Kick-off: double hydraulic vane pump

Builders of presses, lifts and small mobile machines run two oil circuits from one drive. They want one unit to do it: two vane pumps on one shaft, with one inlet and two outlets. We expect to make 3,000 a year, at a factory cost of no more than 280 euros each.

**Duty**
- At 1,500 rpm with 140 bar on both circuits: at least 25 l/min from one outlet and 20 l/min from the other.
- The customers' relief valves open at 160 bar. An 18.5 kW motor at 1,500 rpm must still drive the pump with both open.
- Engine drives run from 700 to 2,400 rpm, with up to 0.2 bar of vacuum at the inlet.
- 8,000 hours before overhaul.
- Pressure-holding parts and joints: a factor of at least 1.5 at 160 bar.
- Mineral oil, ISO VG 32 to 68, up to 80 °C, filtered to 25 microns.

**Fitting**
- Flange SAE J744 B, two bolts: pilot 101.6 mm, 14.2 mm holes 146 mm apart.
- Keyed shaft: 22.2 mm diameter, reaching 58.7 mm from the mounting face, 4.75 mm key, 24.5 mm over the key.
- Inlet SAE J518 code 61, 1 1/2 inch, with 1/2-13 UNC threads. The suction pipe ends 76.2 mm from the shaft axis.
- Outlets SAE J1926: 1 1/16-12 for the larger flow, 3/4-16 for the smaller.
- No more than 250 mm behind the mounting face, and 17 kg, so that one fitter can lift it in.
- Hose runs differ between machines. Each outlet must be able to face four ways, a quarter turn apart, relative to the inlet, with the same parts.
- Clockwise seen from the shaft end. A dealer must be able to reverse it without new parts.

**Delivery**
- Shaft end and ports arrive covered. The covers come off by hand, without tools.

## Design

**How much oil, and how much torque**

At 1,500 rpm, 25 and 20 l/min are 16.7 and 13.3 cm³ a turn before any leakage. The motor sets the upper limit: 18.5 kW at 1,500 rpm is 118 N m. With 88 % mechanical efficiency assumed, that drives 118 × 0.88 × 2π / 16 MPa = 41 cm³ a turn at 160 bar. I aim for about 20 and 16, which leaves room for leakage below and for the motor above. I size everything for 160 bar held continuously on both sections.

**Keeping the pressure off the bearings**

A vane pump can have a round, offset ring and pump once a turn, or an oval ring and pump twice. With one stroke, oil pushes the front rotor sideways with about 16 MPa × 55 × 18 mm = 15.8 kN. A 6205 ball bearing, the natural size for this shaft, would take about 6.8 kN of that. With its rating of 14 kN it lasts (14/6.8)³ = 8.7 million turns, or 97 hours. The brief wants 8,000. So both rings are oval, the two pressure zones lie opposite each other, and their forces cancel. The ball bearing in front and a bronze bushing behind then carry only the coupling's load.

The front oval has radii of 31.5 and 28 mm and is 18 mm wide. Twelve vanes, 2 mm thick, give 2π(31.5² − 28²) × 18 less the vanes' own 3.0 cm³: 20.5 cm³. The rear one, 24.5 and 22 mm and 26 wide, gives 15.9. Together they need 36.4 × 16 / 2π = 93 N m in theory, and about 105 N m at the shaft: 16.5 kW at 1,500 rpm.

Each sealing arc spans 34°, more than the 30° between vanes. Notches at the ends of the outlet windows take about 5° of it. The 29° left still exceeds the open 26° between two vanes' flanks, so inlet and outlet are never joined through a chamber.

**One inlet in the middle**

Two complete pumps in line would need two inlet housings. A second one takes a 23 mm gallery and two 14 mm walls, 51 mm in all. That makes 275 mm behind the flange, where 250 is allowed. I put one housing between the sections instead. Its cored gallery forks round the shaft and feeds both. The stack is body 62, ring 18, housing 64, ring 26 and cover 54: 224 mm.

The rings could sit inside a casing, but that means deeper castings and more bored fits. For cost, I let the rings be part of the outside, clamped between the castings, with O-rings on both faces. A 2 mm cord in a 1.5 mm gland is squeezed 25 %.

The screws and joints are square patterns, so body and cover can each be set in four positions. The rear square is smaller and stands at 45° to the front one. The heads of the front screws then lie beside its flats, about 2 mm clear.

Dowels locate each ring 45° from the oval's long axis. When the ring is turned over on them, its rising and falling ramps change places. With radial vane slots and plates notched for both directions, that reverses the pump. An engraved arrow shows which way the ring is set.

**Closing the sides of the rotors**

Leakage past a side face grows with the cube of the gap. If the cover itself were the side face, pressure would bow it away from the rotor, and a gap going from 0.02 to 0.04 mm leaks eight times as much. Each section therefore has a loose pressure plate, 12 mm thick, held on the ring by a spring at rest and by outlet oil in work. The ring is 0.04 mm wider than rotor and vanes, so the plate cannot pinch them. The housing face on the other side has the same pressure grooves, so the rotor floats between equal pressures.

The front plate has a 32 mm neck, sealed in the body by an O-ring and a back-up ring. It keeps outlet oil away from the shaft. Three drillings return leakage to the inlet, one of them from behind the lip seal, which then sees little more than inlet pressure.

Outlet oil under the vanes holds their tips on the ring. In the inlet zones that is 16 MPa × 2 × 18 = 576 N on a front vane and 832 N on a rear one. The rings are hardened 100Cr6 and the vanes M2 high-speed steel.

**Materials and processes at 3,000 a year**

Body, housing and cover are grey iron GJL-300, sand cast. The gallery can only be cored, and a block big enough for the body weighs about 11 kg, most of it chips. Aluminium would be lighter, but 17 kg allows iron, and the rotors can run directly on the iron face of the housing. Casting asks for draft, fillets and rounded pressure rooms.

The rings are milled soft, hardened and ground, with the oval polished. The plates are sintered, because their windows, pockets and grooves then come from the press; face and rim are ground. I would like sintered rotors too, but I estimate up to 380 MPa at the slot roots, twice a turn. They are turned from 16MnCr5, broached, slotted, case hardened and ground. The shaft is 42CrMo4, turned, hobbed, induction hardened and ground. Its weakest section, the 13.9 mm neck ahead of the rear spline, carries 46 N m at 87 MPa in shear.

The vanes are blanked from strip, hardened and ground, and the plate springs are coiled with ground ends. Bearing, lip seal, bushing, snap rings, O-rings, back-up ring, key, dowels and screws are bought. The protectors are moulded in LDPE.

**Holding the joints shut**

Outlet oil can act out to the gland's outer wall. In front that is 85.8 mm and 93 kN, without deducting the neck; at the rear, 70.8 mm and 63 kN. With a torque coefficient of 0.2, four M12 screws of class 12.9 at 110 N m clamp with about 4 × 110 N m / (0.2 × 12 mm) = 183 kN, and four M10 at 60 N m with 120 kN. The factors are 2.0 and 1.9.

**Building it from the flange backward**

The lip seal and the neck's rings go into the body, then the shaft with its bearing, from the front, and the large snap ring. From the rear come the spring, the plate with its dowels, O-ring, rotor, ring and vanes. The housing, with its bushing pressed in, closes the front section with four screws. The rear section follows: O-ring, dowels, rotor, ring, vanes, plate, spring and cover. The shaft's seats get smaller toward the rear, so every piece slides freely over those behind its own. Key and protectors come last.

**Check against the brief**

- Flow: 30.8 and 23.8 l/min in theory at 1,500 rpm. Delivery at 140 bar is to be tested.
- Motor: about 16.5 kW at 160 bar, with the efficiency assumed; to be tested.
- 700 to 2,400 rpm: missed at the top with 0.2 bar of vacuum, the rest to be tested. Only centrifugal force throws the vanes out at starting. Above about 1,800 rpm I expect the wide rear section to need a flooded inlet, so with that vacuum I count the top of the range as missed. The rear ring, rotor and vanes must become narrower, and the oval's stroke longer to keep the 15.9 cm³, so that the chambers fill through a larger opening; the sizes have to be worked out and run at 2,400 rpm with that vacuum, and may cost steeper ramps, but not a larger ring, which would meet the heads of the front screws. This change isn't in the model that follows yet, and holds up its release.
- 8,000 hours: to be tested.
- Factor of 1.5: to be tested. The weaker joint has 1.9 at nominal preload, which scatters with the friction in the threads. In the iron I estimate up to 115 MPa, at the edge of a cover screw hole, against about 240 MPa strength in a wall that thick; to be confirmed by a pressure test.
- Oil: nitrile seals suit mineral oil at 80 °C. Wear with 25 micron filtration is to be tested, and so are suction and leakage from VG 32 to 68.
- Flange, shaft and outlets: met. Pilot 101.58 mm, 14.25 mm holes 146 mm apart; shaft 22.22 mm, reaching 58.7 mm, with a 4.75 mm key and 24.5 mm over it; outlets 1 1/16-12 in front and 3/4-16 behind.
- Inlet: bore (38.1 mm), bolt pattern (69.9 × 35.7 mm), 76.2 mm and thread depth met. Tapped holes would have only 22.4 mm of full thread, where the standard asks for 27, because deeper holes would break into those of the stack screws. The four holes are therefore thread-milled, which takes a little more machine time: 27 mm and one pitch of run-out need 29 mm, and 2.4 mm of iron is left below the drill points.
- Length: met, 224 mm of 250. Mass: met, 14.6 kg of 17.
- Four outlet positions: met, as the screws stand in squares of 73 and 60 mm and both plates are round. Clockwise rotation, and reversal with the same parts: met by the layout, running to be tested.
- Protectors: the three ports and the keyed length of the shaft are covered; pull-off force to be tested.
- Cost: not costed; castings, sintered plates, machining and bought parts must be priced against the 280 euros before release. Bare rings, sintered plates and cast bodies serve it.

Some weak spots are still open. The plates bow toward the rotors by an estimated 0.007 to 0.013 mm, which uses up part of the side clearance: 0.027 mm of the 0.04 is left, and the bow must be measured at 160 bar. The housing is centred on the body only through the front plate and its dowels, within 0.045 mm; if the bushing wears at its edges in the endurance test, those fits must become closer. Only 1.5 mm of iron separates the rear O-ring's gland from the cover's screw holes; if it fails the pressure test, plate and gland must become smaller. The rear outlet's boss stands over one front screw, so the rear section must come off first, which the dealers' instructions must say.

design.py (build123d, millimetres) builds the pieces and their assembly, and ends with product, the parts list, where each made piece names the folder of its shop programs. Its other words: bodies: what moves as one, the first standing still; joins: how the copies of a body hold; joints: a tree, each at 0 in the pose drawn; loose: taken away before the rest moves; flexible: thin and springy; followers: pushed along until they touch; order: each copy with the way it comes from, and how far; show: about six seconds of the product at work; stands: false if it is held, hung or bolted down; mounted: what a wall, door or bench holds; yearly: how many are made in a year; spec: the ratings, loads, sizes and flows of such a product. Part 1 of 2:

FILE: design.py
"""Double balanced vane pump: 20 + 16 cm3 a turn, 160 bar, clockwise seen from the shaft end.

Each piece has its Z along the shaft and its Y toward the ports; the mounting face is z = 0.
"""
import math
from types import SimpleNamespace

from build123d import *


BAR, TORQUE = 160, 105  # continuous rating, and N m at the shaft with both sections at it
DRAFT = 1.5
LEAN = math.tan(math.radians(DRAFT))
CAST_FILLET = 3

# Mounting flange, SAE J744 B, two bolts
PILOT_D, PILOT_H, PILOT_CHAMFER = 101.58, 9.4, 0.8
EAR_HOLE_D, EAR_PITCH = 14.25, 146
EAR_SEAT_D, EAR_T = 25, 12  # spot faces for the bolt heads
FLANGE_R, FLANGE_T = 60.5, 13.5
EAR_X, EAR_Y, EAR_R = 86.5, 21.5, 7
BODY_TAPER, BODY_NOSE = 3.5, 7

# The two pumping sections
FRONT = SimpleNamespace(
    width=18, side=98, bolt_pitch=73, bolt=12, pitch=1.75, tap_drill=10.2, bolt_length=100, turn=0,
    major=31.5, minor=28, ramp_r=19.5, rotor_d=55, teeth=26, vane_h=10, root_r=19, root_d=3.5, feed_r=17.5,
    inlet_r=31.5, inlet_w=13, outlet_r=28, outlet_w=6, hole_r=35.5, oil_holes=(3, 4, 4.5, 4, 3),
    pin_d=5, pin_length=30, plate_d=80, bore=23, spring_d=40, wire=3.5, coils=2, spring_length=17, spring_free=23)
REAR = SimpleNamespace(
    width=26, side=81, bolt_pitch=60, bolt=10, pitch=1.5, tap_drill=8.5, bolt_length=75, turn=45,
    major=24.5, minor=22, ramp_r=15.5, rotor_d=43, teeth=20, vane_h=7.5, root_r=15, root_d=3, feed_r=14,
    inlet_r=25, inlet_w=11, outlet_r=22, outlet_w=5, hole_r=28.5, oil_holes=(2.5, 3, 3.5, 3, 2.5),
    pin_d=4, pin_length=35, plate_d=65, bore=19, spring_d=24, wire=3, coils=4, spring_length=24, spring_free=29)
VANES, VANE_T, TIP_R = 12, 2, 2
ROTOR_TURN = 45
SLOT_W, SIDE_PLAY = 2.03, 0.04
DWELL, LONG_AXIS = 34, -45  # sealing arc and the oval's long axis, degrees
OIL_HOLE_STEP = 10  # degrees
MODULE, PRESSURE_ANGLE, SPLINE_PLAY = 0.8, 25, 0.1
PLATE_T, PLATE_PLAY, PLATE_FLOAT = 12, 0.06, 0.5
POCKET_H, GROOVE_H, FEED_D, NOTCH_R = 3, 1.5, 2.5, 2  # in the plates' faces
CHANNEL_R, CHANNEL_H, CHANNEL_L, CHANNEL_END = 2, 1.5, 9, 1.8  # in the front plate's back, under its spring
NECK_D, NECK_H = 32, 26  # the front plate's sealing neck
RIM_LEAD, NECK_LEAD = (0.35, 1.3), (0.6, 1.7)  # lead-ins on the plates, radial and axial
LEAD_IN, LEAD_ANGLE = 0.6, 30  # at the mouths of bores
LEAD_H = LEAD_IN / math.tan(math.radians(LEAD_ANGLE))
SPIGOT_D, SPIGOT_H = 17, 5  # centres the rear spring
PIN_PLAY, PIN_SLIP, PIN_FIT, REAM_STOCK, REAM_SHORT = 0.1, 0.03, 0.01, 0.2, 0.7
FRONT.in_plate, FRONT.in_housing = -PIN_FIT, PIN_SLIP  # the dowels stand in the piece that their section is built on
REAR.in_plate, REAR.in_housing = PIN_PLAY, -PIN_FIT
CORD, GLAND_W, GLAND_H = 2, 2.9, 1.5  # O-rings; those on the faces lie against their gland's outer wall
ARROW_TIP, ARROW_W, ARROW_H = (10, 0), 1.5, 0.3  # engraved in each ring's far side
ARROW_STROKES = ((20, 180), (6, 145), (6, -145))  # length and angle from the tip

# The stack
BODY_L, HOUSING_L = 62, 64
HOUSING_Z = -BODY_L - FRONT.width
REAR_RING_Z = HOUSING_Z - HOUSING_L
COVER_Z = REAR_RING_Z - REAR.width
FRONT.z, REAR.z = HOUSING_Z, COVER_Z
FRONT.thread, REAR.thread = 21, 17.5  # tapped depths

# Outlets, SAE J1926: 1 1/16-12 UN and 3/4-16 UNF, each with its 15 degree seal cone, tapped two pitches past its full thread
FRONT_PORT = SimpleNamespace(d=26.99, pitch=25.4 / 12, cone=29.2, thread=23.5, drill=25, depth=29, z=-26.9, face=66.5, spot=0)
REAR_PORT = SimpleNamespace(d=19.05, pitch=25.4 / 16, cone=20.6, thread=18, drill=17.5, depth=48, z=30.6, face=64, spot=0.5)
SEAL_CONE, SPOT_D, DRILL_POINT = 15, 35, 140
FRONT_BOSS = (68, 46, 36, 6)  # length, width, width at the ends, corner
REAR_BOSS = (55, 47, 35, 7)

# Bores of the body
BEARING_D, BEARING_BORE, BEARING_W, BEARING_RACE, BEARING_Z = 52, 25, 15, 33.6, 2  # 6205-2RS
BEARING_BACK = BEARING_Z - BEARING_W
CLIP_GROOVE_D, CLIP_GROOVE_W, CLIP_T = 55, 2.15, 2  # DIN 472, 52 x 2
SEAL_D, SEAL_BORE, SEAL_W, SEAL_FIT, SEAL_Z = 40, 24, 7, 0.2, -23  # DIN 3760 lip seal
SEAL_SEAT, SEAL_LEAD, RELIEF_D = 7.5, (0.35, 1.3), 45
NECK_GROOVE_Z, NECK_GROOVE_W, BACK_UP_T = -31.5, 4, 1.3  # for the neck's O-ring and its back-up ring
ROOM_D, ROOM_FLOOR_D, ROOM_R, LEDGE_R = 64, 50, 5, 2  # the front pressure room and its corners
PASSAGE, PASSAGE_Y, PASSAGE_Z = (22, 14, 21), 22, -38  # cored, from that room to the outlet
SPRING_Z = -BODY_L + PLATE_T + FRONT.spring_length

# Inlet housing; its pad is SAE J518 code 61, 1 1/2 inch, with 1/2-13 UNC holes, thread-milled to have 27 of full thread
HOUSING_HALF, HOUSING_R, HOUSING_PARTING = 50.5, 8, -18
CHEEK_X, CHEEK_Y, CHEEK_END = 54.5, 23, 37
PAD, PAD_Y, PAD_Z = (94, 62, 52, 7), 76.2, -31.5
INLET_D, INLET_Y = 38.1, 52
PAD_HOLES, PAD_BOLT, PAD_PITCH, PAD_THREAD, PAD_DRILL = (69.9, 35.7), 12.7, 25.4 / 13, 27, 10.7
GALLERY_D, HUB_D, GALLERY_Z, GALLERY_L, THROAT_W, THROAT_Y = 78, 34, -14, 23, 46, 60  # cored
BUSH_D, BUSH_BORE, BUSH_L, BUSH_Z, BUSH_FIT = 20, 18, 25, -28, 0.04  # ISO 3547
BUSH_MOUTH = BUSH_Z + 2

# Leakage returns to the inlet from three places along the shaft; a slanted drilling is placed by its middle
DRAIN_D, DRAIN_Z = 8, -21  # ahead of the bushing
SEAL_DRAIN = SimpleNamespace(d=3, length=26, slope=155, turn=0, at=(17.5, 0, 6.5))  # behind the lip seal, in the front plate
REAR_DRAIN = SimpleNamespace(d=4, length=19, slope=30, turn=REAR.turn, at=(15, 0, -55))  # behind the bushing

# Rear cover, z from its joint face
COVER_T, COVER_SEAT, SEAT_D = 36.5, 34, 18
HUMP_D, HUMP_H, RIB_W = 60, 54, 36
DOME_D, DOME_FLOOR_D, DOME_H, DOME_R = 50, 38, 33, 8  # the rear pressure room, left as cast

# Shaft: SAE B drive end, 7/8 inch with a 3/16 inch square key
DRIVE_D, DRIVE_Z, COLLAR_D, COLLAR_Z, COLLAR_FILLET = 22.22, 58.7, 31, 6, 3
KEY_W, KEY_L, KEY_Z, OVER_KEY = 4.75, 31.8, 40, 24.5
KEYWAY_W = KEY_W - 0.03  # P9
KEY_FLOOR = OVER_KEY - DRIVE_D / 2 - KEY_W
SEAT_FIT, JOURNAL_PLAY = 0.01, 0.05
RING_GROOVE_D, RING_GROOVE_W, RING_T = 23.9, 1.3, 1.2  # DIN 471, 25 x 1.2
CENTRE_D = 5  # centre holes in both ends

# Shipping protectors
SLEEVE_FIT, CAP_FIT, PLUG_FIT = 0.5, 0.1, 0.15  # their grip, a side
SLEEVE_L, SLEEVE_WALL, SLEEVE_RIM_D = 38.5, 1.4, 41
SLEEVE_DISH_D, SLEEVE_DISH, GATE_D = 21, 0.4, 4
SLEEVE_BORE = OVER_KEY + KEY_W ** 2 / 4 / OVER_KEY  # over the shaft and the key's corners
CAP_H, CAP_WALL, CAP_OVER = 7, 1.6, 0.8
CAP_GRIP, CAP_LIP = 6, 0.9  # the spigot's length in the inlet, and its wall at the tip
PLUG_RIM = 2
PLUG_RIBS, PLUG_RIB, PLUG_PLAY = 3, 0.7, 0.15
FRONT_PLUG = SimpleNamespace(rim=36, bore=23, length=13, proud=0)
REAR_PLUG = SimpleNamespace(rim=35, bore=15.5, length=16, proud=4.5)

UP = (Align.CENTER, Align.CENTER, Align.MIN)
DOWN = (Align.CENTER, Align.CENTER, Align.MAX)


def polar(r, angle):
    return Vector(r, 0).rotate(Axis.Z, angle)


def tube(outside, bore, length):
    with BuildPart() as part:
        Cylinder(outside / 2, length, align=UP)
        Hole(bore / 2)
    return part.part


def turned(*points):
    """Revolves a half section of (radius, z); a third number rounds that corner."""
    with BuildPart() as part:
        with BuildSketch(Plane.XZ) as half:
            Polygon(*(p[:2] for p in points), align=None)
            for *corner, r in (p for p in points if len(p) == 3):
                fillet(half.vertices().sort_by_distance(corner)[0], r)
        revolve(axis=Axis.Z)
    return part.part


def lead_in(d):
    """The mouth of a bore that opens upward at z = 0."""
    return turned((0, 0), (d / 2 + LEAD_IN, 0), (d / 2, -LEAD_H), (0, -LEAD_H))


def square(s, grow=0):
    """A section's outline; its corners are centred on the bolts."""
    return RectangleRounded(s.side + 2 * grow, s.side + 2 * grow, (s.side - s.bolt_pitch) / 2 + grow)


def bolts(s):
    return GridLocations(s.bolt_pitch, s.bolt_pitch, 2, 2)


def pins(s):
    return PolarLocations(s.hole_r, 2, 90)


def barrel(length, width, end, corner, parting=0, lean=LEAN):
    """Outline of a port boss: bulged sides, and ends that lean in from the parting."""
    x = length / 2
    low, high = (x - lean * (end / 2 + parting), -end / 2), (x - lean * (end / 2 - parting), end / 2)
    with BuildSketch() as outline:
        with BuildLine():
            Polyline(low, (x, parting), high)
            mirror(about=Plane.YZ)
            ThreePointArc(high, (0, width / 2), (-high[0], high[1]))
            ThreePointArc(low, (0, -width / 2), (-low[0], low[1]))
        make_face()
        fillet([v for v in outline.vertices() if abs(abs(v.Y) - end / 2) < 0.01], corner)
    return outline.sketch


def port_plane(y, z):
    """Looks out of a port; its own y runs along -Z."""
    return Plane((0, y, z), x_dir=(1, 0, 0), z_dir=(0, 1, 0))


def drilled(d, depth, thread_d=0, thread=0):
    """A blind hole down from z = 0, with its drill point and its thread at the major diameter."""
    mouth = [(thread_d / 2, 0), (thread_d / 2, -thread), (d / 2, -thread)] if thread else [(d / 2, 0)]
    with BuildPart() as hole:
        with BuildSketch(Plane.XZ):
            Polygon((0, 0), *mouth, (d / 2, -depth), (0, -depth - d / 2 / math.tan(math.radians(DRILL_POINT / 2))), align=None)
        revolve(axis=Axis.Z)
    return hole.part


def tapped(s):
    return drilled(s.tap_drill, s.thread + 2 * s.pitch, s.bolt, s.thread)


def pin_depth(s):
    return (s.pin_length - s.width) / 2 + 0.5


def pin_hole(s, play):
    return drilled(round(s.pin_d + play, 1) - REAM_STOCK, pin_depth(s) + REAM_SHORT, s.pin_d + play, pin_depth(s))


def drain_plane(drain):
    """Looks back along a slanted drilling from where it starts."""
    slope = math.radians(drain.slope)
    way, middle = (Vector(v).rotate(Axis.Z, drain.turn) for v in ((math.cos(slope), 0, math.sin(slope)), drain.at))
    return Plane(middle - way * drain.length / 2, z_dir=-way)


def cone_depth(port):
    return (port.cone - port.d) / 2 / math.tan(math.radians(SEAL_CONE))


def outlet(port):
    with BuildPart() as hole:
        add(drilled(port.drill, port.depth, port.d, port.thread + port.spot))
        with Locations((0, 0, -port.spot)):
            Cone(port.d / 2, port.cone / 2, cone_depth(port), align=DOWN)
        if port.spot:
            Cylinder(SPOT_D / 2, port.spot, align=DOWN)
    return hole.part


def port_arc(r, width):
    """Half the angle of a kidney's centre line: with its round ends it spans one ramp of the cam."""
    return (90 - DWELL) / 2 - math.degrees(math.asin(width / 2 / r))


def kidneys(r, width, turn):
    with BuildSketch() as ports:
        for middle in (turn, turn + 180):
            with BuildLine(mode=Mode.PRIVATE) as line:
                CenterArc((0, 0), r, middle - port_arc(r, width), 2 * port_arc(r, width))
            SlotArc(line.edge(), width)
    return ports.sketch


def pressure_pattern(s):
    """Outlet kidneys and the groove that feeds the vane roots. Both side faces have them, so the rotor floats between equal pressures."""
    with BuildSketch() as pattern:
        Circle(s.feed_r + s.root_d / 2)
        Circle(s.feed_r - s.root_d / 2, mode=Mode.SUBTRACT)
        add(kidneys(s.outlet_r, s.outlet_w, 90))
    return pattern.sketch


def cam_arcs(s):
    """The oval as tangent arcs (centre, radius, from, to): four sealing arcs, and ramps of two arcs each."""
    start, end = DWELL / 2, 90 - DWELL / 2
    rise, near = s.major - s.minor, s.major - s.ramp_r
    far = rise * (2 * near - rise) / (2 * near * (1 - math.cos(math.radians(end - start))) - 2 * rise)
    step = polar(near, start) + polar(far, end)
    meet = math.degrees(math.atan2(step.Y, step.X))
    half = [(0, 0, s.major, -start, start), (near, start, s.ramp_r, start, meet), (-far, end, s.minor + far, meet, end),
            (0, 0, s.minor, end, 180 - end), (-far, 180 - end, s.minor + far, 180 - end, 180 - meet),
            (near, 180 - start, s.ramp_r, 180 - meet, 180 - start)]
    return [(polar(off, way + t), r, a + t, b + t) for t in (LONG_AXIS, LONG_AXIS + 180) for off, way, r, a, b in half]


def vane_foot(s, angle):
    """Radius of the foot of the vane at that angle on the rotor, with its tip on the cam."""
    way = polar(1, ROTOR_TURN + angle - s.turn)
    for centre, r, a, b in cam_arcs(s):
        reach = centre.dot(way) + math.sqrt((r - TIP_R) ** 2 - centre.cross(way).length ** 2)
        normal = way * reach - centre
        if (math.degrees(math.atan2(normal.Y, normal.X)) - a) % 360 <= b - a:
            return reach + TIP_R - s.vane_h


def spline_sizes(s):
    """Tip and root diameter of a shaft spline."""
    return MODULE * (s.teeth + 2), MODULE * (s.teeth - 2.5)


def spline(s, tip_d, root_d, play=0, doubled=()):
    """An involute section; each tooth in doubled is one with the next."""
    angle = math.radians(PRESSURE_ANGLE)
    base = MODULE * s.teeth / 2 * math.cos(angle)

    def half_tooth(r):
        roll = math.acos(min(base / r, 1))
        return math.degrees((math.pi / 2 + play / MODULE) / s.teeth + math.tan(angle) - angle - math.tan(roll) + roll)

    radii, step = (root_d / 2, (root_d + tip_d) / 4, tip_d / 2), 360 / s.teeth
    with BuildSketch() as section:
        with BuildLine():
            for k in (k for k in range(s.teeth) if k - 1 not in doubled):
                first, last = step * k, step * (k + (k in doubled))
                up, down = ([polar(r, at + side * half_tooth(r)) for r in radii] for at, side in ((first, -1), (last, 1)))
                ThreePointArc(*up)
                RadiusArc(down[2], up[2], radii[2])
                ThreePointArc(*down)
                Line(down[0], polar(radii[0], last + step - half_tooth(radii[0])))
        make_face()
    return section.sketch


def blended(first, second):
    """Two cast forms with a fillet where they meet."""
    with BuildPart() as both:
        add(first)
        add(second)
        fillet(both.edges(Select.NEW), CAST_FILLET)
    return both.part


def boss(outline, y, z, foot):
    with BuildPart() as part:
        with BuildSketch(port_plane(y, z)):
            add(outline)
        extrude(amount=foot - y)
    return part.part


def body_outside():
    """The casting parts at the flange's back: the boss blends into the flange ahead of it, and into the block behind."""
    parting = Plane.XY.offset(-FLANGE_T)
    peak = FLANGE_R / math.sin(math.atan2(EAR_Y, EAR_X) + math.acos(FLANGE_R / math.hypot(EAR_X, EAR_Y)))
    outlet_boss = boss(barrel(*FRONT_BOSS, FRONT_PORT.z + FLANGE_T), FRONT_PORT.face, FRONT_PORT.z, FRONT.plate_d / 2)
    with BuildPart() as flange:
        with BuildSketch(parting) as rim:
            Polygon((EAR_X, -EAR_Y), (EAR_X, EAR_Y), (0, peak), (-EAR_X, EAR_Y), (-EAR_X, -EAR_Y), (0, -peak), align=None)
            fillet(rim.vertices().filter_by(lambda v: abs(v.X) < 1), FLANGE_R)
            fillet(rim.vertices().filter_by(lambda v: abs(v.X) > EAR_X - 1), EAR_R)
        extrude(rim.sketch, FLANGE_T, taper=DRAFT)
        extrude(rim.sketch, FLANGE_T - BODY_L, taper=DRAFT)
    with BuildPart() as block:
        with BuildSketch(Plane.XY.offset(-BODY_L)):
            square(FRONT)
        extrude(amount=BODY_L + PILOT_H, taper=-BODY_TAPER)
    with BuildPart() as body:
        add(blended(block.part, Pos(0, 0, -FLANGE_T) * Cylinder(EAR_X, FLANGE_T, align=UP, mode=Mode.PRIVATE)))
        add(flange.part, mode=Mode.INTERSECT)
        add(blended(block.part, outlet_boss))
        split(bisect_by=parting, keep=Keep.BOTTOM)
        with BuildPart() as nose:
            with BuildSketch(parting):
                square(FRONT, math.tan(math.radians(BODY_TAPER)) * (BODY_L - FLANGE_T))
            extrude(amount=FLANGE_T - 2, taper=BODY_TAPER)
            fillet(nose.edges().group_by(Axis.Z)[-1], BODY_NOSE)
            add(blended(flange.part, outlet_boss))
            split(bisect_by=parting)
    return body.part


def front_bore():
    """(radius, z) of the body's bore from the pilot inward: bearing seat and seal seat, each with a lead-in."""
    bearing, relief, seal, mouth = BEARING_D / 2, RELIEF_D / 2, SEAL_D / 2, SEAL_Z + SEAL_SEAT
    return [(bearing + LEAD_IN, PILOT_H), (bearing, PILOT_H - LEAD_IN), (bearing, BEARING_BACK), (relief, BEARING_BACK),
            (relief, mouth), (seal + SEAL_LEAD[0], mouth), (seal, mouth - SEAL_LEAD[1]), (seal, SEAL_Z)]


def rear_bore():
    """(radius, z) from the joint face inward: O-ring gland, plate, pressure room with the spring's seat, neck"""
    plate, neck = FRONT.plate_d / 2, NECK_D / 2
    gland, ledge = GLAND_H - BODY_L, PLATE_T + LEDGE_R - BODY_L
    return [(plate + GLAND_W, -BODY_L), (plate + GLAND_W, gland), (plate + LEAD_IN, gland), (plate, gland + LEAD_H),
            (plate, ledge, LEDGE_R), (ROOM_D / 2, ledge), (ROOM_FLOOR_D / 2, SPRING_Z, ROOM_R),
            (neck + LEAD_IN / 2, SPRING_Z), (neck, SPRING_Z + LEAD_H / 2), (neck, SEAL_Z)]


def outlet_passage():
    """An oval that enters the pressure room across its corner, where a drilling would raise the stress."""
    width, depth, length = PASSAGE
    with BuildPart() as passage:
        with BuildSketch(port_plane(PASSAGE_Y, PASSAGE_Z)):
            SlotOverall(width, depth)
        extrude(amount=length)
        fillet(passage.faces().filter_by(Axis.Y).edges(), ROOM_R)
    return passage.part


def make_front_body():
    with BuildPart() as body:
        add(body_outside())
        Cylinder(PILOT_D / 2, PILOT_H, align=UP)
        chamfer(body.edges().group_by(Axis.Z)[-1], PILOT_CHAMFER)
        add(turned((0, PILOT_H), *front_bore(), *rear_bore()[::-1], (0, -BODY_L)), mode=Mode.SUBTRACT)
        add(outlet_passage(), mode=Mode.SUBTRACT)
        for z, d, width in ((BEARING_Z, CLIP_GROOVE_D, CLIP_GROOVE_W), (NECK_GROOVE_Z, NECK_D + 2 * GLAND_H, NECK_GROOVE_W)):
            with Locations((0, 0, z)):
                Cylinder(d / 2, width, align=UP, mode=Mode.SUBTRACT)
        with Locations((0, 0, -EAR_T)), GridLocations(EAR_PITCH, 0, 2, 1):
            Hole(EAR_HOLE_D / 2)
            Cylinder(EAR_SEAT_D / 2, FLANGE_T, align=DOWN, mode=Mode.SUBTRACT)
        with Locations(Plane((0, 0, -BODY_L), z_dir=(0, 0, -1))), bolts(FRONT):
            add(tapped(FRONT), mode=Mode.SUBTRACT)
        with Locations(port_plane(FRONT_PORT.face, FRONT_PORT.z)):
            add(outlet(FRONT_PORT), mode=Mode.SUBTRACT)
    return body.part


def housing_outside(stock=0):
    """Two halves that lean in from the parting, each blended into the inlet pad."""
    side = [(HOUSING_HALF, -HOUSING_HALF), (HOUSING_HALF, -CHEEK_END), (CHEEK_X, -CHEEK_Y),
            (CHEEK_X, CHEEK_Y), (HOUSING_HALF, CHEEK_END), (HOUSING_HALF, HOUSING_HALF)]
    belly = [(y, -x) for x, y in side[1:-1]]  # a third cheek, round the lowest cover screw
    pad = boss(barrel(*PAD, PAD_Z - HOUSING_PARTING), PAD_Y, PAD_Z, GALLERY_D / 2)
    with BuildPart() as housing:
        for way, end in ((-1, -HOUSING_L - stock), (1, stock)):
            with BuildPart(mode=Mode.PRIVATE) as block:
                with BuildSketch(Plane.XY.offset(HOUSING_PARTING - way * HOUSING_L)) as outline:
                    Polygon(*side, *((-x, -y) for x, y in side), *belly, align=None)
                    fillet(outline.vertices(), HOUSING_R)
                    offset(amount=LEAN * HOUSING_L)
                extrude(amount=2 * way * HOUSING_L, taper=DRAFT)
            with BuildPart():
                add(blended(block.part, pad))
                split(bisect_by=Plane((0, 0, HOUSING_PARTING), z_dir=(0, 0, way)))
                split(bisect_by=Plane((0, 0, end), z_dir=(0, 0, -way)))
    return housing.part


def gallery():
    """The cored passage that forks round the shaft and feeds all four inlet ports."""
    with BuildPart() as passage:
        with BuildSketch(Plane.XY.offset(GALLERY_Z)) as section:
            Circle(GALLERY_D / 2)
            Rectangle(THROAT_W, THROAT_Y, align=(Align.CENTER, Align.MIN))
            fillet(section.vertices().filter_by(lambda v: v.Y > 1), 2 * CAST_FILLET)
            Circle(HUB_D / 2, mode=Mode.SUBTRACT)
        extrude(amount=-GALLERY_L)
        fillet(passage.faces().filter_by(Axis.Z).edges(), CAST_FILLET)
    return passage.part


def make_inlet_housing():
    rear_face = Plane((0, 0, -HOUSING_L), x_dir=polar(1, REAR.turn), z_dir=(0, 0, -1))
    with BuildPart() as housing:
        add(housing_outside())
        add(gallery(), mode=Mode.SUBTRACT)
        Hole(REAR.bore / 2)
        Cylinder(BUSH_D / 2, BUSH_L - BUSH_Z, align=DOWN, mode=Mode.SUBTRACT)  # its floor stops the bushing
        Cylinder(FRONT.bore / 2, -BUSH_MOUTH, align=DOWN, mode=Mode.SUBTRACT)
        with Locations((0, 0, BUSH_MOUTH)):
            add(lead_in(BUSH_D), mode=Mode.SUBTRACT)
        with bolts(FRONT):
            Hole((FRONT.bolt + 1) / 2)
        for s, face, wall in ((FRONT, Plane.XY, -GALLERY_Z), (REAR, rear_face, HOUSING_L + GALLERY_Z - GALLERY_L)):
            with BuildSketch(face):
                add(kidneys(s.inlet_r, s.inlet_w, 0))
            extrude(amount=-wall - CAST_FILLET, mode=Mode.SUBTRACT)
            with BuildSketch(face):
                add(pressure_pattern(s))
            extrude(amount=-GROOVE_H, mode=Mode.SUBTRACT)
            with BuildSketch(face):
                Circle(s.plate_d / 2 + GLAND_W)
                Circle(s.plate_d / 2, mode=Mode.SUBTRACT)
            extrude(amount=-GLAND_H, mode=Mode.SUBTRACT)
            with Locations(face), pins(s):
                add(pin_hole(s, s.in_housing), mode=Mode.SUBTRACT)
        with pins(FRONT):
            add(lead_in(FRONT.pin_d), mode=Mode.SUBTRACT)
        with Locations(rear_face), bolts(REAR):
            add(tapped(REAR), mode=Mode.SUBTRACT)
        with Locations(port_plane(PAD_Y, PAD_Z)):
            Cylinder(INLET_D / 2, PAD_Y - INLET_Y, align=DOWN, mode=Mode.SUBTRACT)
            with GridLocations(*PAD_HOLES, 2, 2):
                add(drilled(PAD_DRILL, PAD_THREAD + PAD_PITCH, PAD_BOLT, PAD_THREAD), mode=Mode.SUBTRACT)
        with Locations(port_plane(0, DRAIN_Z)):
            Cylinder(DRAIN_D / 2, HUB_D, align=UP, mode=Mode.SUBTRACT)
        with Locations(drain_plane(REAR_DRAIN)):
            add(drilled(REAR_DRAIN.d, REAR_DRAIN.length), mode=Mode.SUBTRACT)
    return housing.part


def cover_outside(stock=0):
    """The casting parts at the back of its block."""
    outlet_boss = boss(barrel(*REAR_BOSS, REAR_PORT.z - COVER_T), REAR_PORT.face, REAR_PORT.z, REAR.side / 2 - 1)
    with BuildPart() as block:
        with BuildSketch(Plane.XY.offset(-stock)):
            square(REAR, -LEAN * stock)
        extrude(amount=2 * COVER_T, taper=-DRAFT)
    with BuildPart() as hump:
        with BuildSketch(Plane.XY.offset(COVER_T - 1)) as outline:
            Circle(HUMP_D / 2)
            Rectangle(RIB_W, REAR.side / 2 + 2 * CAST_FILLET, align=(Align.CENTER, Align.MIN))
            fillet(outline.vertices().filter_by(lambda v: v.Y > 1), 2 * CAST_FILLET)
        extrude(amount=HUMP_H - COVER_T + 1, taper=2 * DRAFT)
        fillet(hump.edges().group_by(Axis.Z)[-1], CAST_FILLET)
    with BuildPart() as cover:
        add(blended(block.part, outlet_boss))
        split(bisect_by=Plane.XY.offset(COVER_T), keep=Keep.BOTTOM)
        with BuildPart():
            add(blended(hump.part, Cylinder(REAR.side, COVER_T, align=UP, mode=Mode.PRIVATE)))
            split(bisect_by=Plane.XY.offset(COVER_T))
        with BuildPart():
            add(outlet_boss)
            split(bisect_by=Plane((0, REAR.side / 2 - 0.5, COVER_T), z_dir=(0, 1, -2 * LEAN)))
    return cover.part


def cover_bores():
    """Diameter and depth of the O-ring's gland, the plate's bore and the spring's seat."""
    return [(REAR.plate_d + 2 * GLAND_W, GLAND_H), (REAR.plate_d, PLATE_T + PLATE_FLOAT), (REAR.spring_d + 1, PLATE_T + REAR.spring_length)]


def dome(stock=0):
    """The pressure room, from the joint face."""
    slope = (DOME_D - DOME_FLOOR_D) / 2 / (DOME_H - PLATE_T - PLATE_FLOAT)
    return turned((0, -stock), (DOME_FLOOR_D / 2 + slope * (DOME_H + stock), -stock), (DOME_FLOOR_D / 2, DOME_H, DOME_R), (0, DOME_H))


def make_rear_cover():
    with BuildPart() as cover:
        add(cover_outside())
        add(dome(), mode=Mode.SUBTRACT)
        for d, depth in cover_bores():
            Cylinder(d / 2, depth, align=UP, mode=Mode.SUBTRACT)
        with Locations(Plane((0, 0, GLAND_H), z_dir=(0, 0, -1))):
            add(lead_in(REAR.plate_d), mode=Mode.SUBTRACT)
        with Locations((0, 0, COVER_SEAT)), bolts(REAR):
            Hole((REAR.bolt + 1) / 2)
            Cylinder(SEAT_D / 2, HUMP_H, align=UP, mode=Mode.SUBTRACT)
        with Locations(port_plane(REAR_PORT.face, REAR_PORT.z)):
            add(outlet(REAR_PORT), mode=Mode.SUBTRACT)
    return cover.part


def oil_holes(s):
    """Two graded rows that carry inlet oil across the ring: (place, diameter)."""
    return [(polar(s.hole_r, row + (k - 2) * OIL_HOLE_STEP), d) for row in (0, 180) for k, d in enumerate(s.oil_holes)]


def arrow():
    """It points the way the shaft must turn; on a ring that is turned over it points the other way."""
    with BuildSketch() as mark:
        for length, angle in ARROW_STROKES:
            with Locations(polar(length / 2, angle) + ARROW_TIP):
                SlotCenterToCenter(length, ARROW_W, rotation=angle)
    return mark.sketch


def cam_ring(s):
    with BuildPart() as ring:
        with BuildSketch():
            with BuildLine():
                for centre, r, a, b in cam_arcs(s):
                    CenterArc(centre, r, a, b - a)
            oval = make_face(mode=Mode.PRIVATE)
            square(s)
            add(oval, mode=Mode.SUBTRACT)
        extrude(amount=s.width)
        with bolts(s):
            Hole((s.bolt + 1) / 2)
        with pins(s):
            Hole((s.pin_d + PIN_PLAY) / 2)
        for place, d in oil_holes(s):
            with Locations(place):
                Hole(d / 2)
        with BuildSketch(Plane((s.side / 2, 0, s.width / 2), x_dir=(0, -1, 0), z_dir=(1, 0, 0))):
            add(arrow())
        extrude(amount=-ARROW_H, mode=Mode.SUBTRACT)
    return ring.part


def make_front_cam_ring():
    return cam_ring(FRONT)


def make_rear_cam_ring():
    return cam_ring(REAR)


def hub_sizes(s):
    """Major and minor diameter of a rotor's spline."""
    return MODULE * (s.teeth + 2.4), MODULE * (s.teeth - 1.6)


def rotor_bore(s):
    # It lacks two teeth: the gaps even out the drain pressure on the rotor's two sides
    return spline(s, *hub_sizes(s), SPLINE_PLAY, doubled=(0, s.teeth // 2)).rotate(Axis.Z, -ROTOR_TURN)


def slot_roots(s):
    return PolarLocations(s.root_r, VANES)


def rotor(s):
    with BuildPart() as part:
        with BuildSketch():
            Circle(s.rotor_d / 2)
            add(rotor_bore(s), mode=Mode.SUBTRACT)
            with slot_roots(s):
                Circle(s.root_d / 2, mode=Mode.SUBTRACT)
                Rectangle(s.rotor_d / 2, SLOT_W, align=(Align.MIN, Align.CENTER), mode=Mode.SUBTRACT)
        extrude(amount=s.width - SIDE_PLAY)
    return part.part


def make_front_rotor():
    return rotor(FRONT)


def make_rear_rotor():
    return rotor(REAR)


def vane(s):
    shoulder = s.vane_h - TIP_R + math.sqrt(TIP_R ** 2 - VANE_T ** 2 / 4)
    with BuildPart() as part:
        with BuildSketch():
            with BuildLine():
                flanks = Polyline((shoulder, VANE_T / 2), (0, VANE_T / 2), (0, -VANE_T / 2), (shoulder, -VANE_T / 2))
                ThreePointArc(flanks @ 1, (s.vane_h, 0), flanks @ 0)
            make_face()
        extrude(amount=s.width - SIDE_PLAY)
    return part.part


def make_front_vane():
    return vane(FRONT)


def make_rear_vane():
    return vane(REAR)


def plate_round(d, low, high, lead):
    """(radius, z) of a plate's rim or neck, which ends in a lead-in."""
    r = (d - PLATE_PLAY) / 2
    return [(r, low), (r, high - lead[1]), (r - lead[0], high)]


def plate_blank(s, stock=0):
    """A pressure plate as sintered, with stock where it is ground; its working face is z = 0."""
    face, arc, back = Plane.XY.offset(-stock), port_arc(s.outlet_r, s.outlet_w), PLATE_T + (NECK_H if s is FRONT else SPIGOT_H)
    hub = plate_round(NECK_D + 2 * stock, PLATE_T, back, NECK_LEAD) if s is FRONT else [(SPIGOT_D / 2, PLATE_T), (SPIGOT_D / 2, back)]
    rim = plate_round(s.plate_d + 2 * stock, -stock, PLATE_T, RIM_LEAD)
    if stock:  # the rim is pressed square, and its lead-in ground
        rim = [rim[0], (rim[0][0], PLATE_T)]
    with BuildPart() as plate:
        add(turned((0, -stock), *rim, *hub, (0, back)))
        for shape, depth in ((kidneys(s.outlet_r, s.outlet_w, 90), PLATE_T), (kidneys(s.inlet_r, s.inlet_w, 0), POCKET_H), (pressure_pattern(s), GROOVE_H)):
            with BuildSketch(face):
                add(shape)
            extrude(amount=depth + stock, mode=Mode.SUBTRACT)
        with Locations(face):  # as wide as the housing's bore on the rotor's other side
            Cylinder(s.bore / 2, (back if s is FRONT else GROOVE_H) + stock, align=UP, mode=Mode.SUBTRACT)
        for hand in (1, -1):  # notches soften the pressure rise, in either direction of rotation
            with PolarLocations(s.outlet_r + 1, 2, 90 + hand * arc), Locations((0, 0, -NOTCH_R / 4)):
                Cone(NOTCH_R, NOTCH_R / 5, s.outlet_w, rotation=(-90 * hand, 0, 0), align=UP, mode=Mode.SUBTRACT)
        if s is FRONT:  # its spring stands over the feed holes: channels lead the oil in under it
            channel = turned((0, 0), (CHANNEL_R, 0, CHANNEL_END), (CHANNEL_R, CHANNEL_L, CHANNEL_END), (0, CHANNEL_L))
            with feed_holes(s), Locations((-FEED_D / 2, 0, PLATE_T + CHANNEL_R - CHANNEL_H)):
                add(channel, rotation=(0, 90, 0), mode=Mode.SUBTRACT)
    return plate.part


def feed_holes(s):
    return PolarLocations(s.feed_r, 4, 45)


def pressure_plate(s):
    with BuildPart() as plate:
        add(plate_blank(s))
        with feed_holes(s):
            Hole(FEED_D / 2)
        with Locations(Rot(0, 180, 0)), pins(s):
            add(pin_hole(s, s.in_plate), mode=Mode.SUBTRACT)
        if s is FRONT:
            with Locations(drain_plane(SEAL_DRAIN)):
                add(drilled(SEAL_DRAIN.d, SEAL_DRAIN.length), mode=Mode.SUBTRACT)
    return plate.part


def make_front_plate():
    return pressure_plate(FRONT)


def make_rear_plate():
    return pressure_plate(REAR)


def spring(s):
    return tube(s.spring_d, s.spring_d - 2 * s.wire, s.spring_length)


def make_front_spring():
    return spring(FRONT)


def make_rear_spring():
    return spring(REAR)


def spline_span(s):
    return s.z + 1, s.z + s.width - 1


def shaft_section():
    """(radius, z) from the rear end to the collar. The necks lie under the splines' roots, where the hob runs out."""
    (rear_tip, rear_root), (front_tip, front_root) = spline_sizes(REAR), spline_sizes(FRONT)
    (a, b), (c, d) = spline_span(REAR), spline_span(FRONT)
    journal, land, seat = (BUSH_BORE - JOURNAL_PLAY) / 2, SEAL_BORE / 2, (BEARING_BORE + SEAT_FIT) / 2
    rear_neck, front_neck, bush = rear_root / 2 - 0.05, front_root / 2 - 0.05, HOUSING_Z + BUSH_Z - BUSH_L
    return [(rear_tip / 2 - 1, a), (rear_tip / 2, a + 1), (rear_tip / 2, b - 2), (rear_neck, b + 1), (rear_neck, bush - 3),
            (journal, bush - 1), (journal, c), (front_tip / 2 - 1, c), (front_tip / 2, c + 1), (front_tip / 2, d - 2),
            (front_neck, d + 1), (front_neck, SEAL_Z - 4), (land, SEAL_Z + 1), (land, BEARING_BACK - 4),
            (seat, BEARING_BACK - 3), (seat, BEARING_Z), (COLLAR_D / 2, BEARING_Z)]


def make_shaft():
    end, drive, centre = spline_span(REAR)[0], DRIVE_D / 2, CENTRE_D / 2 / math.tan(math.radians(30))
    with BuildPart() as shaft:
        add(turned((0, end + centre), (CENTRE_D / 2, end), *shaft_section(), (COLLAR_D / 2, COLLAR_Z), (drive, COLLAR_Z, COLLAR_FILLET),
                   (drive, DRIVE_Z - 1), (drive - 1, DRIVE_Z), (CENTRE_D / 2, DRIVE_Z), (0, DRIVE_Z - centre)))
        with Locations((0, 0, BEARING_BACK - RING_GROOVE_W)):
            add(tube(COLLAR_D, RING_GROOVE_D, RING_GROOVE_W), mode=Mode.SUBTRACT)
        for s in (FRONT, REAR):
            tip_d, root_d = spline_sizes(s)
            with BuildSketch(Plane.XY.offset(s.z)):
                Circle(tip_d)
                add(spline(s, tip_d + 0.2, root_d), mode=Mode.SUBTRACT)
            extrude(amount=s.width + 1, mode=Mode.SUBTRACT)
        with BuildSketch(port_plane(KEY_FLOOR, KEY_Z)):
            SlotOverall(KEY_L, KEYWAY_W, rotation=90)
        extrude(amount=KEY_W, mode=Mode.SUBTRACT)
    return shaft.part


def make_shaft_sleeve():
    """It goes oval over shaft and key, and so grips along its whole length. Its end is dished round the gate."""
    inside, taper = SLEEVE_BORE / 2 - SLEEVE_FIT, SLEEVE_L * math.tan(math.radians(0.6))
    top, outside, dish = SLEEVE_L - SLEEVE_WALL, inside + SLEEVE_WALL, SLEEVE_L - SLEEVE_DISH
    return turned((inside + taper, 0, 2.5), (SLEEVE_RIM_D / 2, 0), (SLEEVE_RIM_D / 2, SLEEVE_WALL, 0.8), (outside + taper, SLEEVE_WALL, 1.5),
                  (outside, SLEEVE_L, 2), (SLEEVE_DISH_D / 2, SLEEVE_L), (SLEEVE_DISH_D / 2 - SLEEVE_DISH, dish),
                  (GATE_D / 2 + SLEEVE_DISH, dish), (GATE_D / 2, SLEEVE_L), (0, SLEEVE_L), (0, top), (inside, top, 0.8))


def make_inlet_cap():
    """Its rim stands on the pad, and its tapered spigot sticks all round in the bore, which it closes."""
    length, width, end, corner = PAD
    with BuildPart() as cap:
        for grow, height, edge, mode in ((CAP_OVER, CAP_H, 2, Mode.ADD), (CAP_OVER - CAP_WALL, CAP_H - CAP_WALL, 0.5, Mode.SUBTRACT)):
            with BuildPart(mode=mode) as shell:
                with BuildSketch():
                    add(barrel(length + 2 * grow, width + 2 * grow, end + 2 * grow, corner + grow, lean=0))
                extrude(amount=height, taper=DRAFT)
                fillet(shell.edges().group_by(Axis.Z)[-1], edge)
        tip, root = INLET_D / 2, CAP_H - CAP_WALL / 2
        rise = CAP_FIT * (root + CAP_GRIP) / CAP_GRIP
        add(turned((tip + rise, root), (tip - CAP_LIP - rise, root), (tip - CAP_LIP, -CAP_GRIP), (tip, -CAP_GRIP, 0.4)))
        fillet(cap.edges(Select.NEW), 0.5)
    return cap.part


def plug(p, port):
    """A push-in plug, closed end up: its shoulder shuts the port where the thread begins, and ribs on its thin wall grip in the crests."""
    grip = PLUG_RIM + p.proud + port.spot + cone_depth(port)
    mouth, nose, floor = port.d / 2 + LEAN * (grip - PLUG_RIM), port.drill / 2 - PLUG_PLAY, p.length - PLUG_RIM
    rib = floor - grip - 0.5
    with BuildPart() as part:
        add(turned((p.bore / 2, 0, 0.8), (p.rim / 2, 0), (p.rim / 2, PLUG_RIM, 0.5), (mouth, PLUG_RIM), (port.d / 2, grip),
                   (nose, grip + port.pitch / 2), (nose - LEAN * (p.length - grip), p.length, 1.5), (0, p.length), (0, floor),
                   (p.bore / 2 - LEAN * floor, floor, 0.8)))
        with Locations((0, 0, grip)), PolarLocations(port.drill / 2 + PLUG_FIT - PLUG_RIB, PLUG_RIBS, 30):
            add(turned((0, 0), (PLUG_RIB, 0), (PLUG_RIB - LEAN / 2 * rib, rib, 0.4), (0, rib)))
    return part.part


def make_front_plug():
    return plug(FRONT_PLUG, FRONT_PORT)


def make_rear_plug():
    return plug(REAR_PLUG, REAR_PORT)


# Bought parts


def make_bearing_inner():
    return tube(BEARING_RACE, BEARING_BORE, BEARING_W)


def make_bearing_outer():
    """The outer ring with its two rubber seals."""
    with BuildPart() as ring:
        add(tube(BEARING_D, BEARING_RACE + 0.1, BEARING_W))
        with Locations((0, 0, 0), (0, 0, BEARING_W)):
            Cylinder(RELIEF_D / 2 - 0.5, 0.6, mode=Mode.SUBTRACT)
    return ring.part


def circlip(groove_d, free_d, t, lug_r, lug_d, gap):
    """A snap ring from its groove to its free edge, with an eye on each side of the gap (degrees)."""
    with BuildPart() as clip:
        with BuildSketch():
            Circle(max(groove_d, free_d) / 2)
            Circle(min(groove_d, free_d) / 2, mode=Mode.SUBTRACT)
            Polygon((0, 0), polar(groove_d, -gap / 2), polar(groove_d, gap / 2), align=None, mode=Mode.SUBTRACT)
            with Locations(polar(lug_r, -gap / 2), polar(lug_r, gap / 2)):
                Circle(lug_d / 2)
                Circle(lug_d / 5, mode=Mode.SUBTRACT)
        extrude(amount=t)
    return clip.part


def make_body_circlip():
    return circlip(CLIP_GROOVE_D, 46, CLIP_T, 22.5, 6.5, 36)


def make_shaft_circlip():
    return circlip(RING_GROOVE_D, 30, RING_T, 14.5, 4.4, 30)


def make_lip_seal():
    outside, lip = (SEAL_D + SEAL_FIT) / 2, SEAL_BORE / 2
    with BuildPart() as seal:
        with BuildSketch(Plane.XZ):
            Polygon((outside, 0), (outside, SEAL_W), (lip + 1, SEAL_W), (lip + 1, 4), (lip - 0.2, 2.5), (lip + 1, 1), (lip + 2.5, 1),
                    (lip + 2.5, SEAL_W - 1.5), (outside - 1.5, SEAL_W - 1.5), (outside - 1.5, 0), align=None)
        revolve(axis=Axis.Z)
    return seal.part


def make_bushing():
    """With its oil groove."""
    with BuildPart() as bush:
        add(tube(BUSH_D + BUSH_FIT, BUSH_BORE, BUSH_L))
        with Locations((0, BUSH_BORE / 2 - 1.5)):
            Hole(2)
    return bush.part


def make_key():
    with BuildPart() as key:
        with BuildSketch():
            SlotOverall(KEY_L, KEY_W, rotation=90)
        extrude(amount=KEY_W)
    return key.part


def o_ring(bore):
    with BuildPart() as ring:
        Torus((bore + CORD) / 2, CORD / 2)
    return ring.part


def make_back_up_ring():
    """With its scarf cut."""
    with BuildPart() as ring:
        add(tube(NECK_D + 2 * GLAND_H, NECK_D, BACK_UP_T))
        with Locations((NECK_D / 2, 0, BACK_UP_T / 2)):
            Box(4 * GLAND_H, 6 * BACK_UP_T, 0.1, rotation=(22, 0, 0), mode=Mode.SUBTRACT)
    return ring.part


def dowel(s):
    with BuildPart() as pin:
        Cylinder(s.pin_d / 2, s.pin_length, align=UP)
        chamfer(pin.edges().filter_by(GeomType.CIRCLE), s.pin_d / 10)
    return pin.part


def cap_screw(s):
    with BuildPart() as screw:
        Cylinder(s.bolt / 2, s.bolt_length, align=DOWN)
        chamfer(screw.edges().sort_by(Axis.Z)[0], 0.6)
        Cylinder(s.bolt / 2 + 3, s.bolt, align=UP)
        chamfer(screw.edges().sort_by(Axis.Z)[-1], s.bolt / 10)
        with BuildSketch(Plane.XY.offset(s.bolt)):
            RegularPolygon(s.bolt / 2 - 1, 6, major_radius=False)
        extrude(amount=-0.55 * s.bolt, mode=Mode.SUBTRACT)
    return screw.part


def at(z, turn=0):
    """A place on the pump's axis, which runs along the product's x."""
    return Pos(0, 0, FLANGE_R) * Plane.YZ.location * Pos(0, 0, z) * Rot(0, 0, turn)


FLIP = Rot(0, 180, 0)
COVER = at(COVER_Z, REAR.turn) * FLIP
INLET = at(HOUSING_Z) * port_plane(PAD_Y, PAD_Z).location
FRONT_OUTLET = at(0) * port_plane(FRONT_PORT.face, FRONT_PORT.z).location
REAR_OUTLET = COVER * port_plane(REAR_PORT.face, REAR_PORT.z).location
VANE_ANGLES = [360 * k / VANES for k in range(VANES)]


def vane_places(s):
    return [at(s.z + SIDE_PLAY / 2, ROTOR_TURN + a) * Pos(vane_foot(s, a), 0, 0) for a in VANE_ANGLES]


def pin_places(s):
    return [at(s.z + (s.width - s.pin_length) / 2, s.turn) * place for place in pins(s)]

if __name__ == "__main__":
    front_vane, rear_vane, front_dowel, rear_dowel = make_front_vane(), make_rear_vane(), dowel(FRONT), dowel(REAR)
    front_o_ring, rear_o_ring, front_screw, rear_screw = o_ring(FRONT.plate_d + CORD), o_ring(REAR.plate_d + CORD), cap_screw(FRONT), cap_screw(REAR)
    assembly = Compound(children=[
        at(0) * make_front_body(),  # Front body-1
        at(HOUSING_Z) * make_inlet_housing(),  # Inlet housing-1
        COVER * make_rear_cover(),  # Rear cover-1
        at(FRONT.z) * make_front_cam_ring(),  # Front cam ring-1
        at(REAR.z, REAR.turn) * make_rear_cam_ring(),  # Rear cam ring-1
        at(FRONT.z + SIDE_PLAY / 2, ROTOR_TURN) * make_front_rotor(),  # Front rotor-1
        at(REAR.z + SIDE_PLAY / 2, ROTOR_TURN) * make_rear_rotor(),  # Rear rotor-1
        *[place * front_vane for place in vane_places(FRONT)],  # Front vane
        *[place * rear_vane for place in vane_places(REAR)],  # Rear vane
        at(-BODY_L) * make_front_plate(),  # Front plate-1
        COVER * make_rear_plate(),  # Rear plate-1
        at(-BODY_L + PLATE_T) * make_front_spring(),  # Front spring-1
        COVER * Pos(0, 0, PLATE_T) * make_rear_spring(),  # Rear spring-1
        at(0) * make_shaft(),  # Shaft-1
        at(0) * port_plane(KEY_FLOOR, KEY_Z).location * make_key(),  # Key-1
        at(BEARING_BACK) * make_bearing_inner(),  # Bearing inner ring-1
        at(BEARING_BACK) * make_bearing_outer(),  # Bearing outer ring-1
        at(BEARING_Z, 60) * make_body_circlip(),  # Body circlip-1
        at(BEARING_BACK - RING_T) * make_shaft_circlip(),  # Shaft circlip-1
        at(SEAL_Z) * make_lip_seal(),  # Lip seal-1
        at(HOUSING_Z + BUSH_Z - BUSH_L) * make_bushing(),  # Bushing-1
        *[at(z) * front_o_ring for z in (-BODY_L + GLAND_H / 2, HOUSING_Z - GLAND_H / 2)],  # Front O-ring
        *[at(z) * rear_o_ring for z in (REAR_RING_Z + GLAND_H / 2, COVER_Z - GLAND_H / 2)],  # Rear O-ring
        at(NECK_GROOVE_Z + (NECK_GROOVE_W - BACK_UP_T) / 2) * o_ring(NECK_D - 0.5),  # Neck O-ring-1
        at(NECK_GROOVE_Z + NECK_GROOVE_W - BACK_UP_T) * make_back_up_ring(),  # Back-up ring-1
        *[place * front_dowel for place in pin_places(FRONT)],  # Front dowel
        *[place * rear_dowel for place in pin_places(REAR)],  # Rear dowel
        *[at(REAR_RING_Z) * FLIP * place * front_screw for place in bolts(FRONT)],  # Front screw
        *[COVER * Pos(0, 0, COVER_SEAT) * place * rear_screw for place in bolts(REAR)],  # Rear screw
        at(DRIVE_Z + SLEEVE_WALL - SLEEVE_L) * Pos(0, (SLEEVE_BORE - DRIVE_D) / 2, 0) * make_shaft_sleeve(),  # Shaft sleeve-1
        INLET * make_inlet_cap(),  # Inlet cap-1
        FRONT_OUTLET * Pos(0, 0, PLUG_RIM + FRONT_PLUG.proud) * FLIP * make_front_plug(),  # Front plug-1
        REAR_OUTLET * Pos(0, 0, PLUG_RIM + REAR_PLUG.proud) * FLIP * make_rear_plug(),  # Rear plug-1
    ])


def made(folder, material, finish, **more):
    return {"folder": folder, "material": material, "finish": finish, **more}


def point(place, z=0):
    return list((place * Pos(0, 0, z)).position)


def way(place, local=(0, 0, 1)):
    return list((place * Pos(local)).position - place.position)


def chamber(s, angle):
    """A point between rotor and cam ring, beside a vane."""
    return point(at(s.z + s.width / 2, s.turn + angle) * Pos(s.rotor_d / 2 + 1, 0, 0))


def copies(piece, count):
    return [f"{piece}-{k + 1}" for k in range(count)]


def put(side, travel, *names):
    return {"put": list(names), "from": side, "travel": travel}


IRON, PAINT, NATURAL = "cast iron GJL-300", "#2b2a2c paint", "#cfd0c8 plastic"
ROTOR_STEEL = "case-hardening steel 16MnCr5"
FORE, AFT = [1, 0, 0], [-1, 0, 0]
SLIDING = [(f"{name} vane {k + 1}", f"{name} vane-{k + 1}", f"{name} cam ring-1", s, VANE_ANGLES[k], place)
           for name, s in (("Front", FRONT), ("Rear", REAR)) for k, place in enumerate(vane_places(s))]
PROTECTORS = [("sleeve", "Shaft sleeve-1", "shaft", at(DRIVE_Z), 50), ("cap", "Inlet cap-1", "casing", INLET, 30),
              ("front plug", "Front plug-1", "casing", FRONT_OUTLET, 30), ("rear plug", "Rear plug-1", "casing", REAR_OUTLET, 30)]

product = {
    "name": "Double hydraulic vane pump",
    "yearly": 3000,
    "pieces": {
        "Front body": made("front_body", IRON, PAINT),
        "Inlet housing": made("inlet_housing", IRON, PAINT),
        "Rear cover": made("rear_cover", IRON, PAINT),
        "Front cam ring": made("front_cam_ring", "bearing steel 100Cr6", "#4a423c steel"),
        "Rear cam ring": made("rear_cam_ring", "bearing steel 100Cr6", "#4a423c steel"),
        "Front rotor": made("front_rotor", ROTOR_STEEL, "steel"),
        "Rear rotor": made("rear_rotor", ROTOR_STEEL, "steel"),
        "Front vane": made("front_vane", "high-speed steel M2", "steel"),
        "Rear vane": made("rear_vane", "high-speed steel M2", "steel"),
        "Front plate": made("front_plate", "sintered steel", "blackened steel"),
        "Rear plate": made("rear_plate", "sintered steel", "blackened steel"),
        "Front spring": made("front_spring", "spring steel", "steel"),
        "Rear spring": made("rear_spring", "spring steel", "steel"),
        "Shaft": made("shaft", "alloy steel 42CrMo4", "steel"),
        "Shaft sleeve": made("shaft_sleeve", "LDPE", "#4a9fe6 plastic", flexible=True),
        "Inlet cap": made("inlet_cap", "LDPE", NATURAL, flexible=True),
        "Front plug": made("front_plug", "LDPE", NATURAL),
        "Rear plug": made("rear_plug", "LDPE", NATURAL),
        "Key": {"bought": "parallel key 3/16 x 3/16 x 1 1/4 inch, round ends", "material": "steel C45", "finish": "steel"},
        "Bearing inner ring": {"bought": "BEARING 6205-2RS", "material": "bearing steel 100Cr6", "finish": "steel"},  # sealed, and greased for life
        "Bearing outer ring": {"bought": "BEARING 6205-2RS", "material": "bearing steel 100Cr6", "finish": "blackened steel"},
        "Body circlip": {"bought": "circlip DIN 472 52 x 2", "material": "spring steel", "finish": "blackened steel", "flexible": True},
        "Shaft circlip": {"bought": "circlip DIN 471 25 x 1.2", "material": "spring steel", "finish": "blackened steel", "flexible": True},
        # The seal has a steel case and a garter spring, the bushing a steel back
        "Lip seal": {"bought": "shaft seal DIN 3760 A 24 x 40 x 7 NBR", "material": "rubber NBR", "finish": "black rubber"},
        "Bushing": {"bought": "wrapped bush ISO 3547 18 x 20 x 25, steel-backed bronze with oil groove", "material": "phosphor bronze", "finish": "bronze"},
        "Front O-ring": {"bought": "ORING 82x2", "material": "rubber NBR"},
        "Rear O-ring": {"bought": "ORING 67x2", "material": "rubber NBR"},
        "Neck O-ring": {"bought": "ORING 31.5x2", "material": "rubber NBR"},
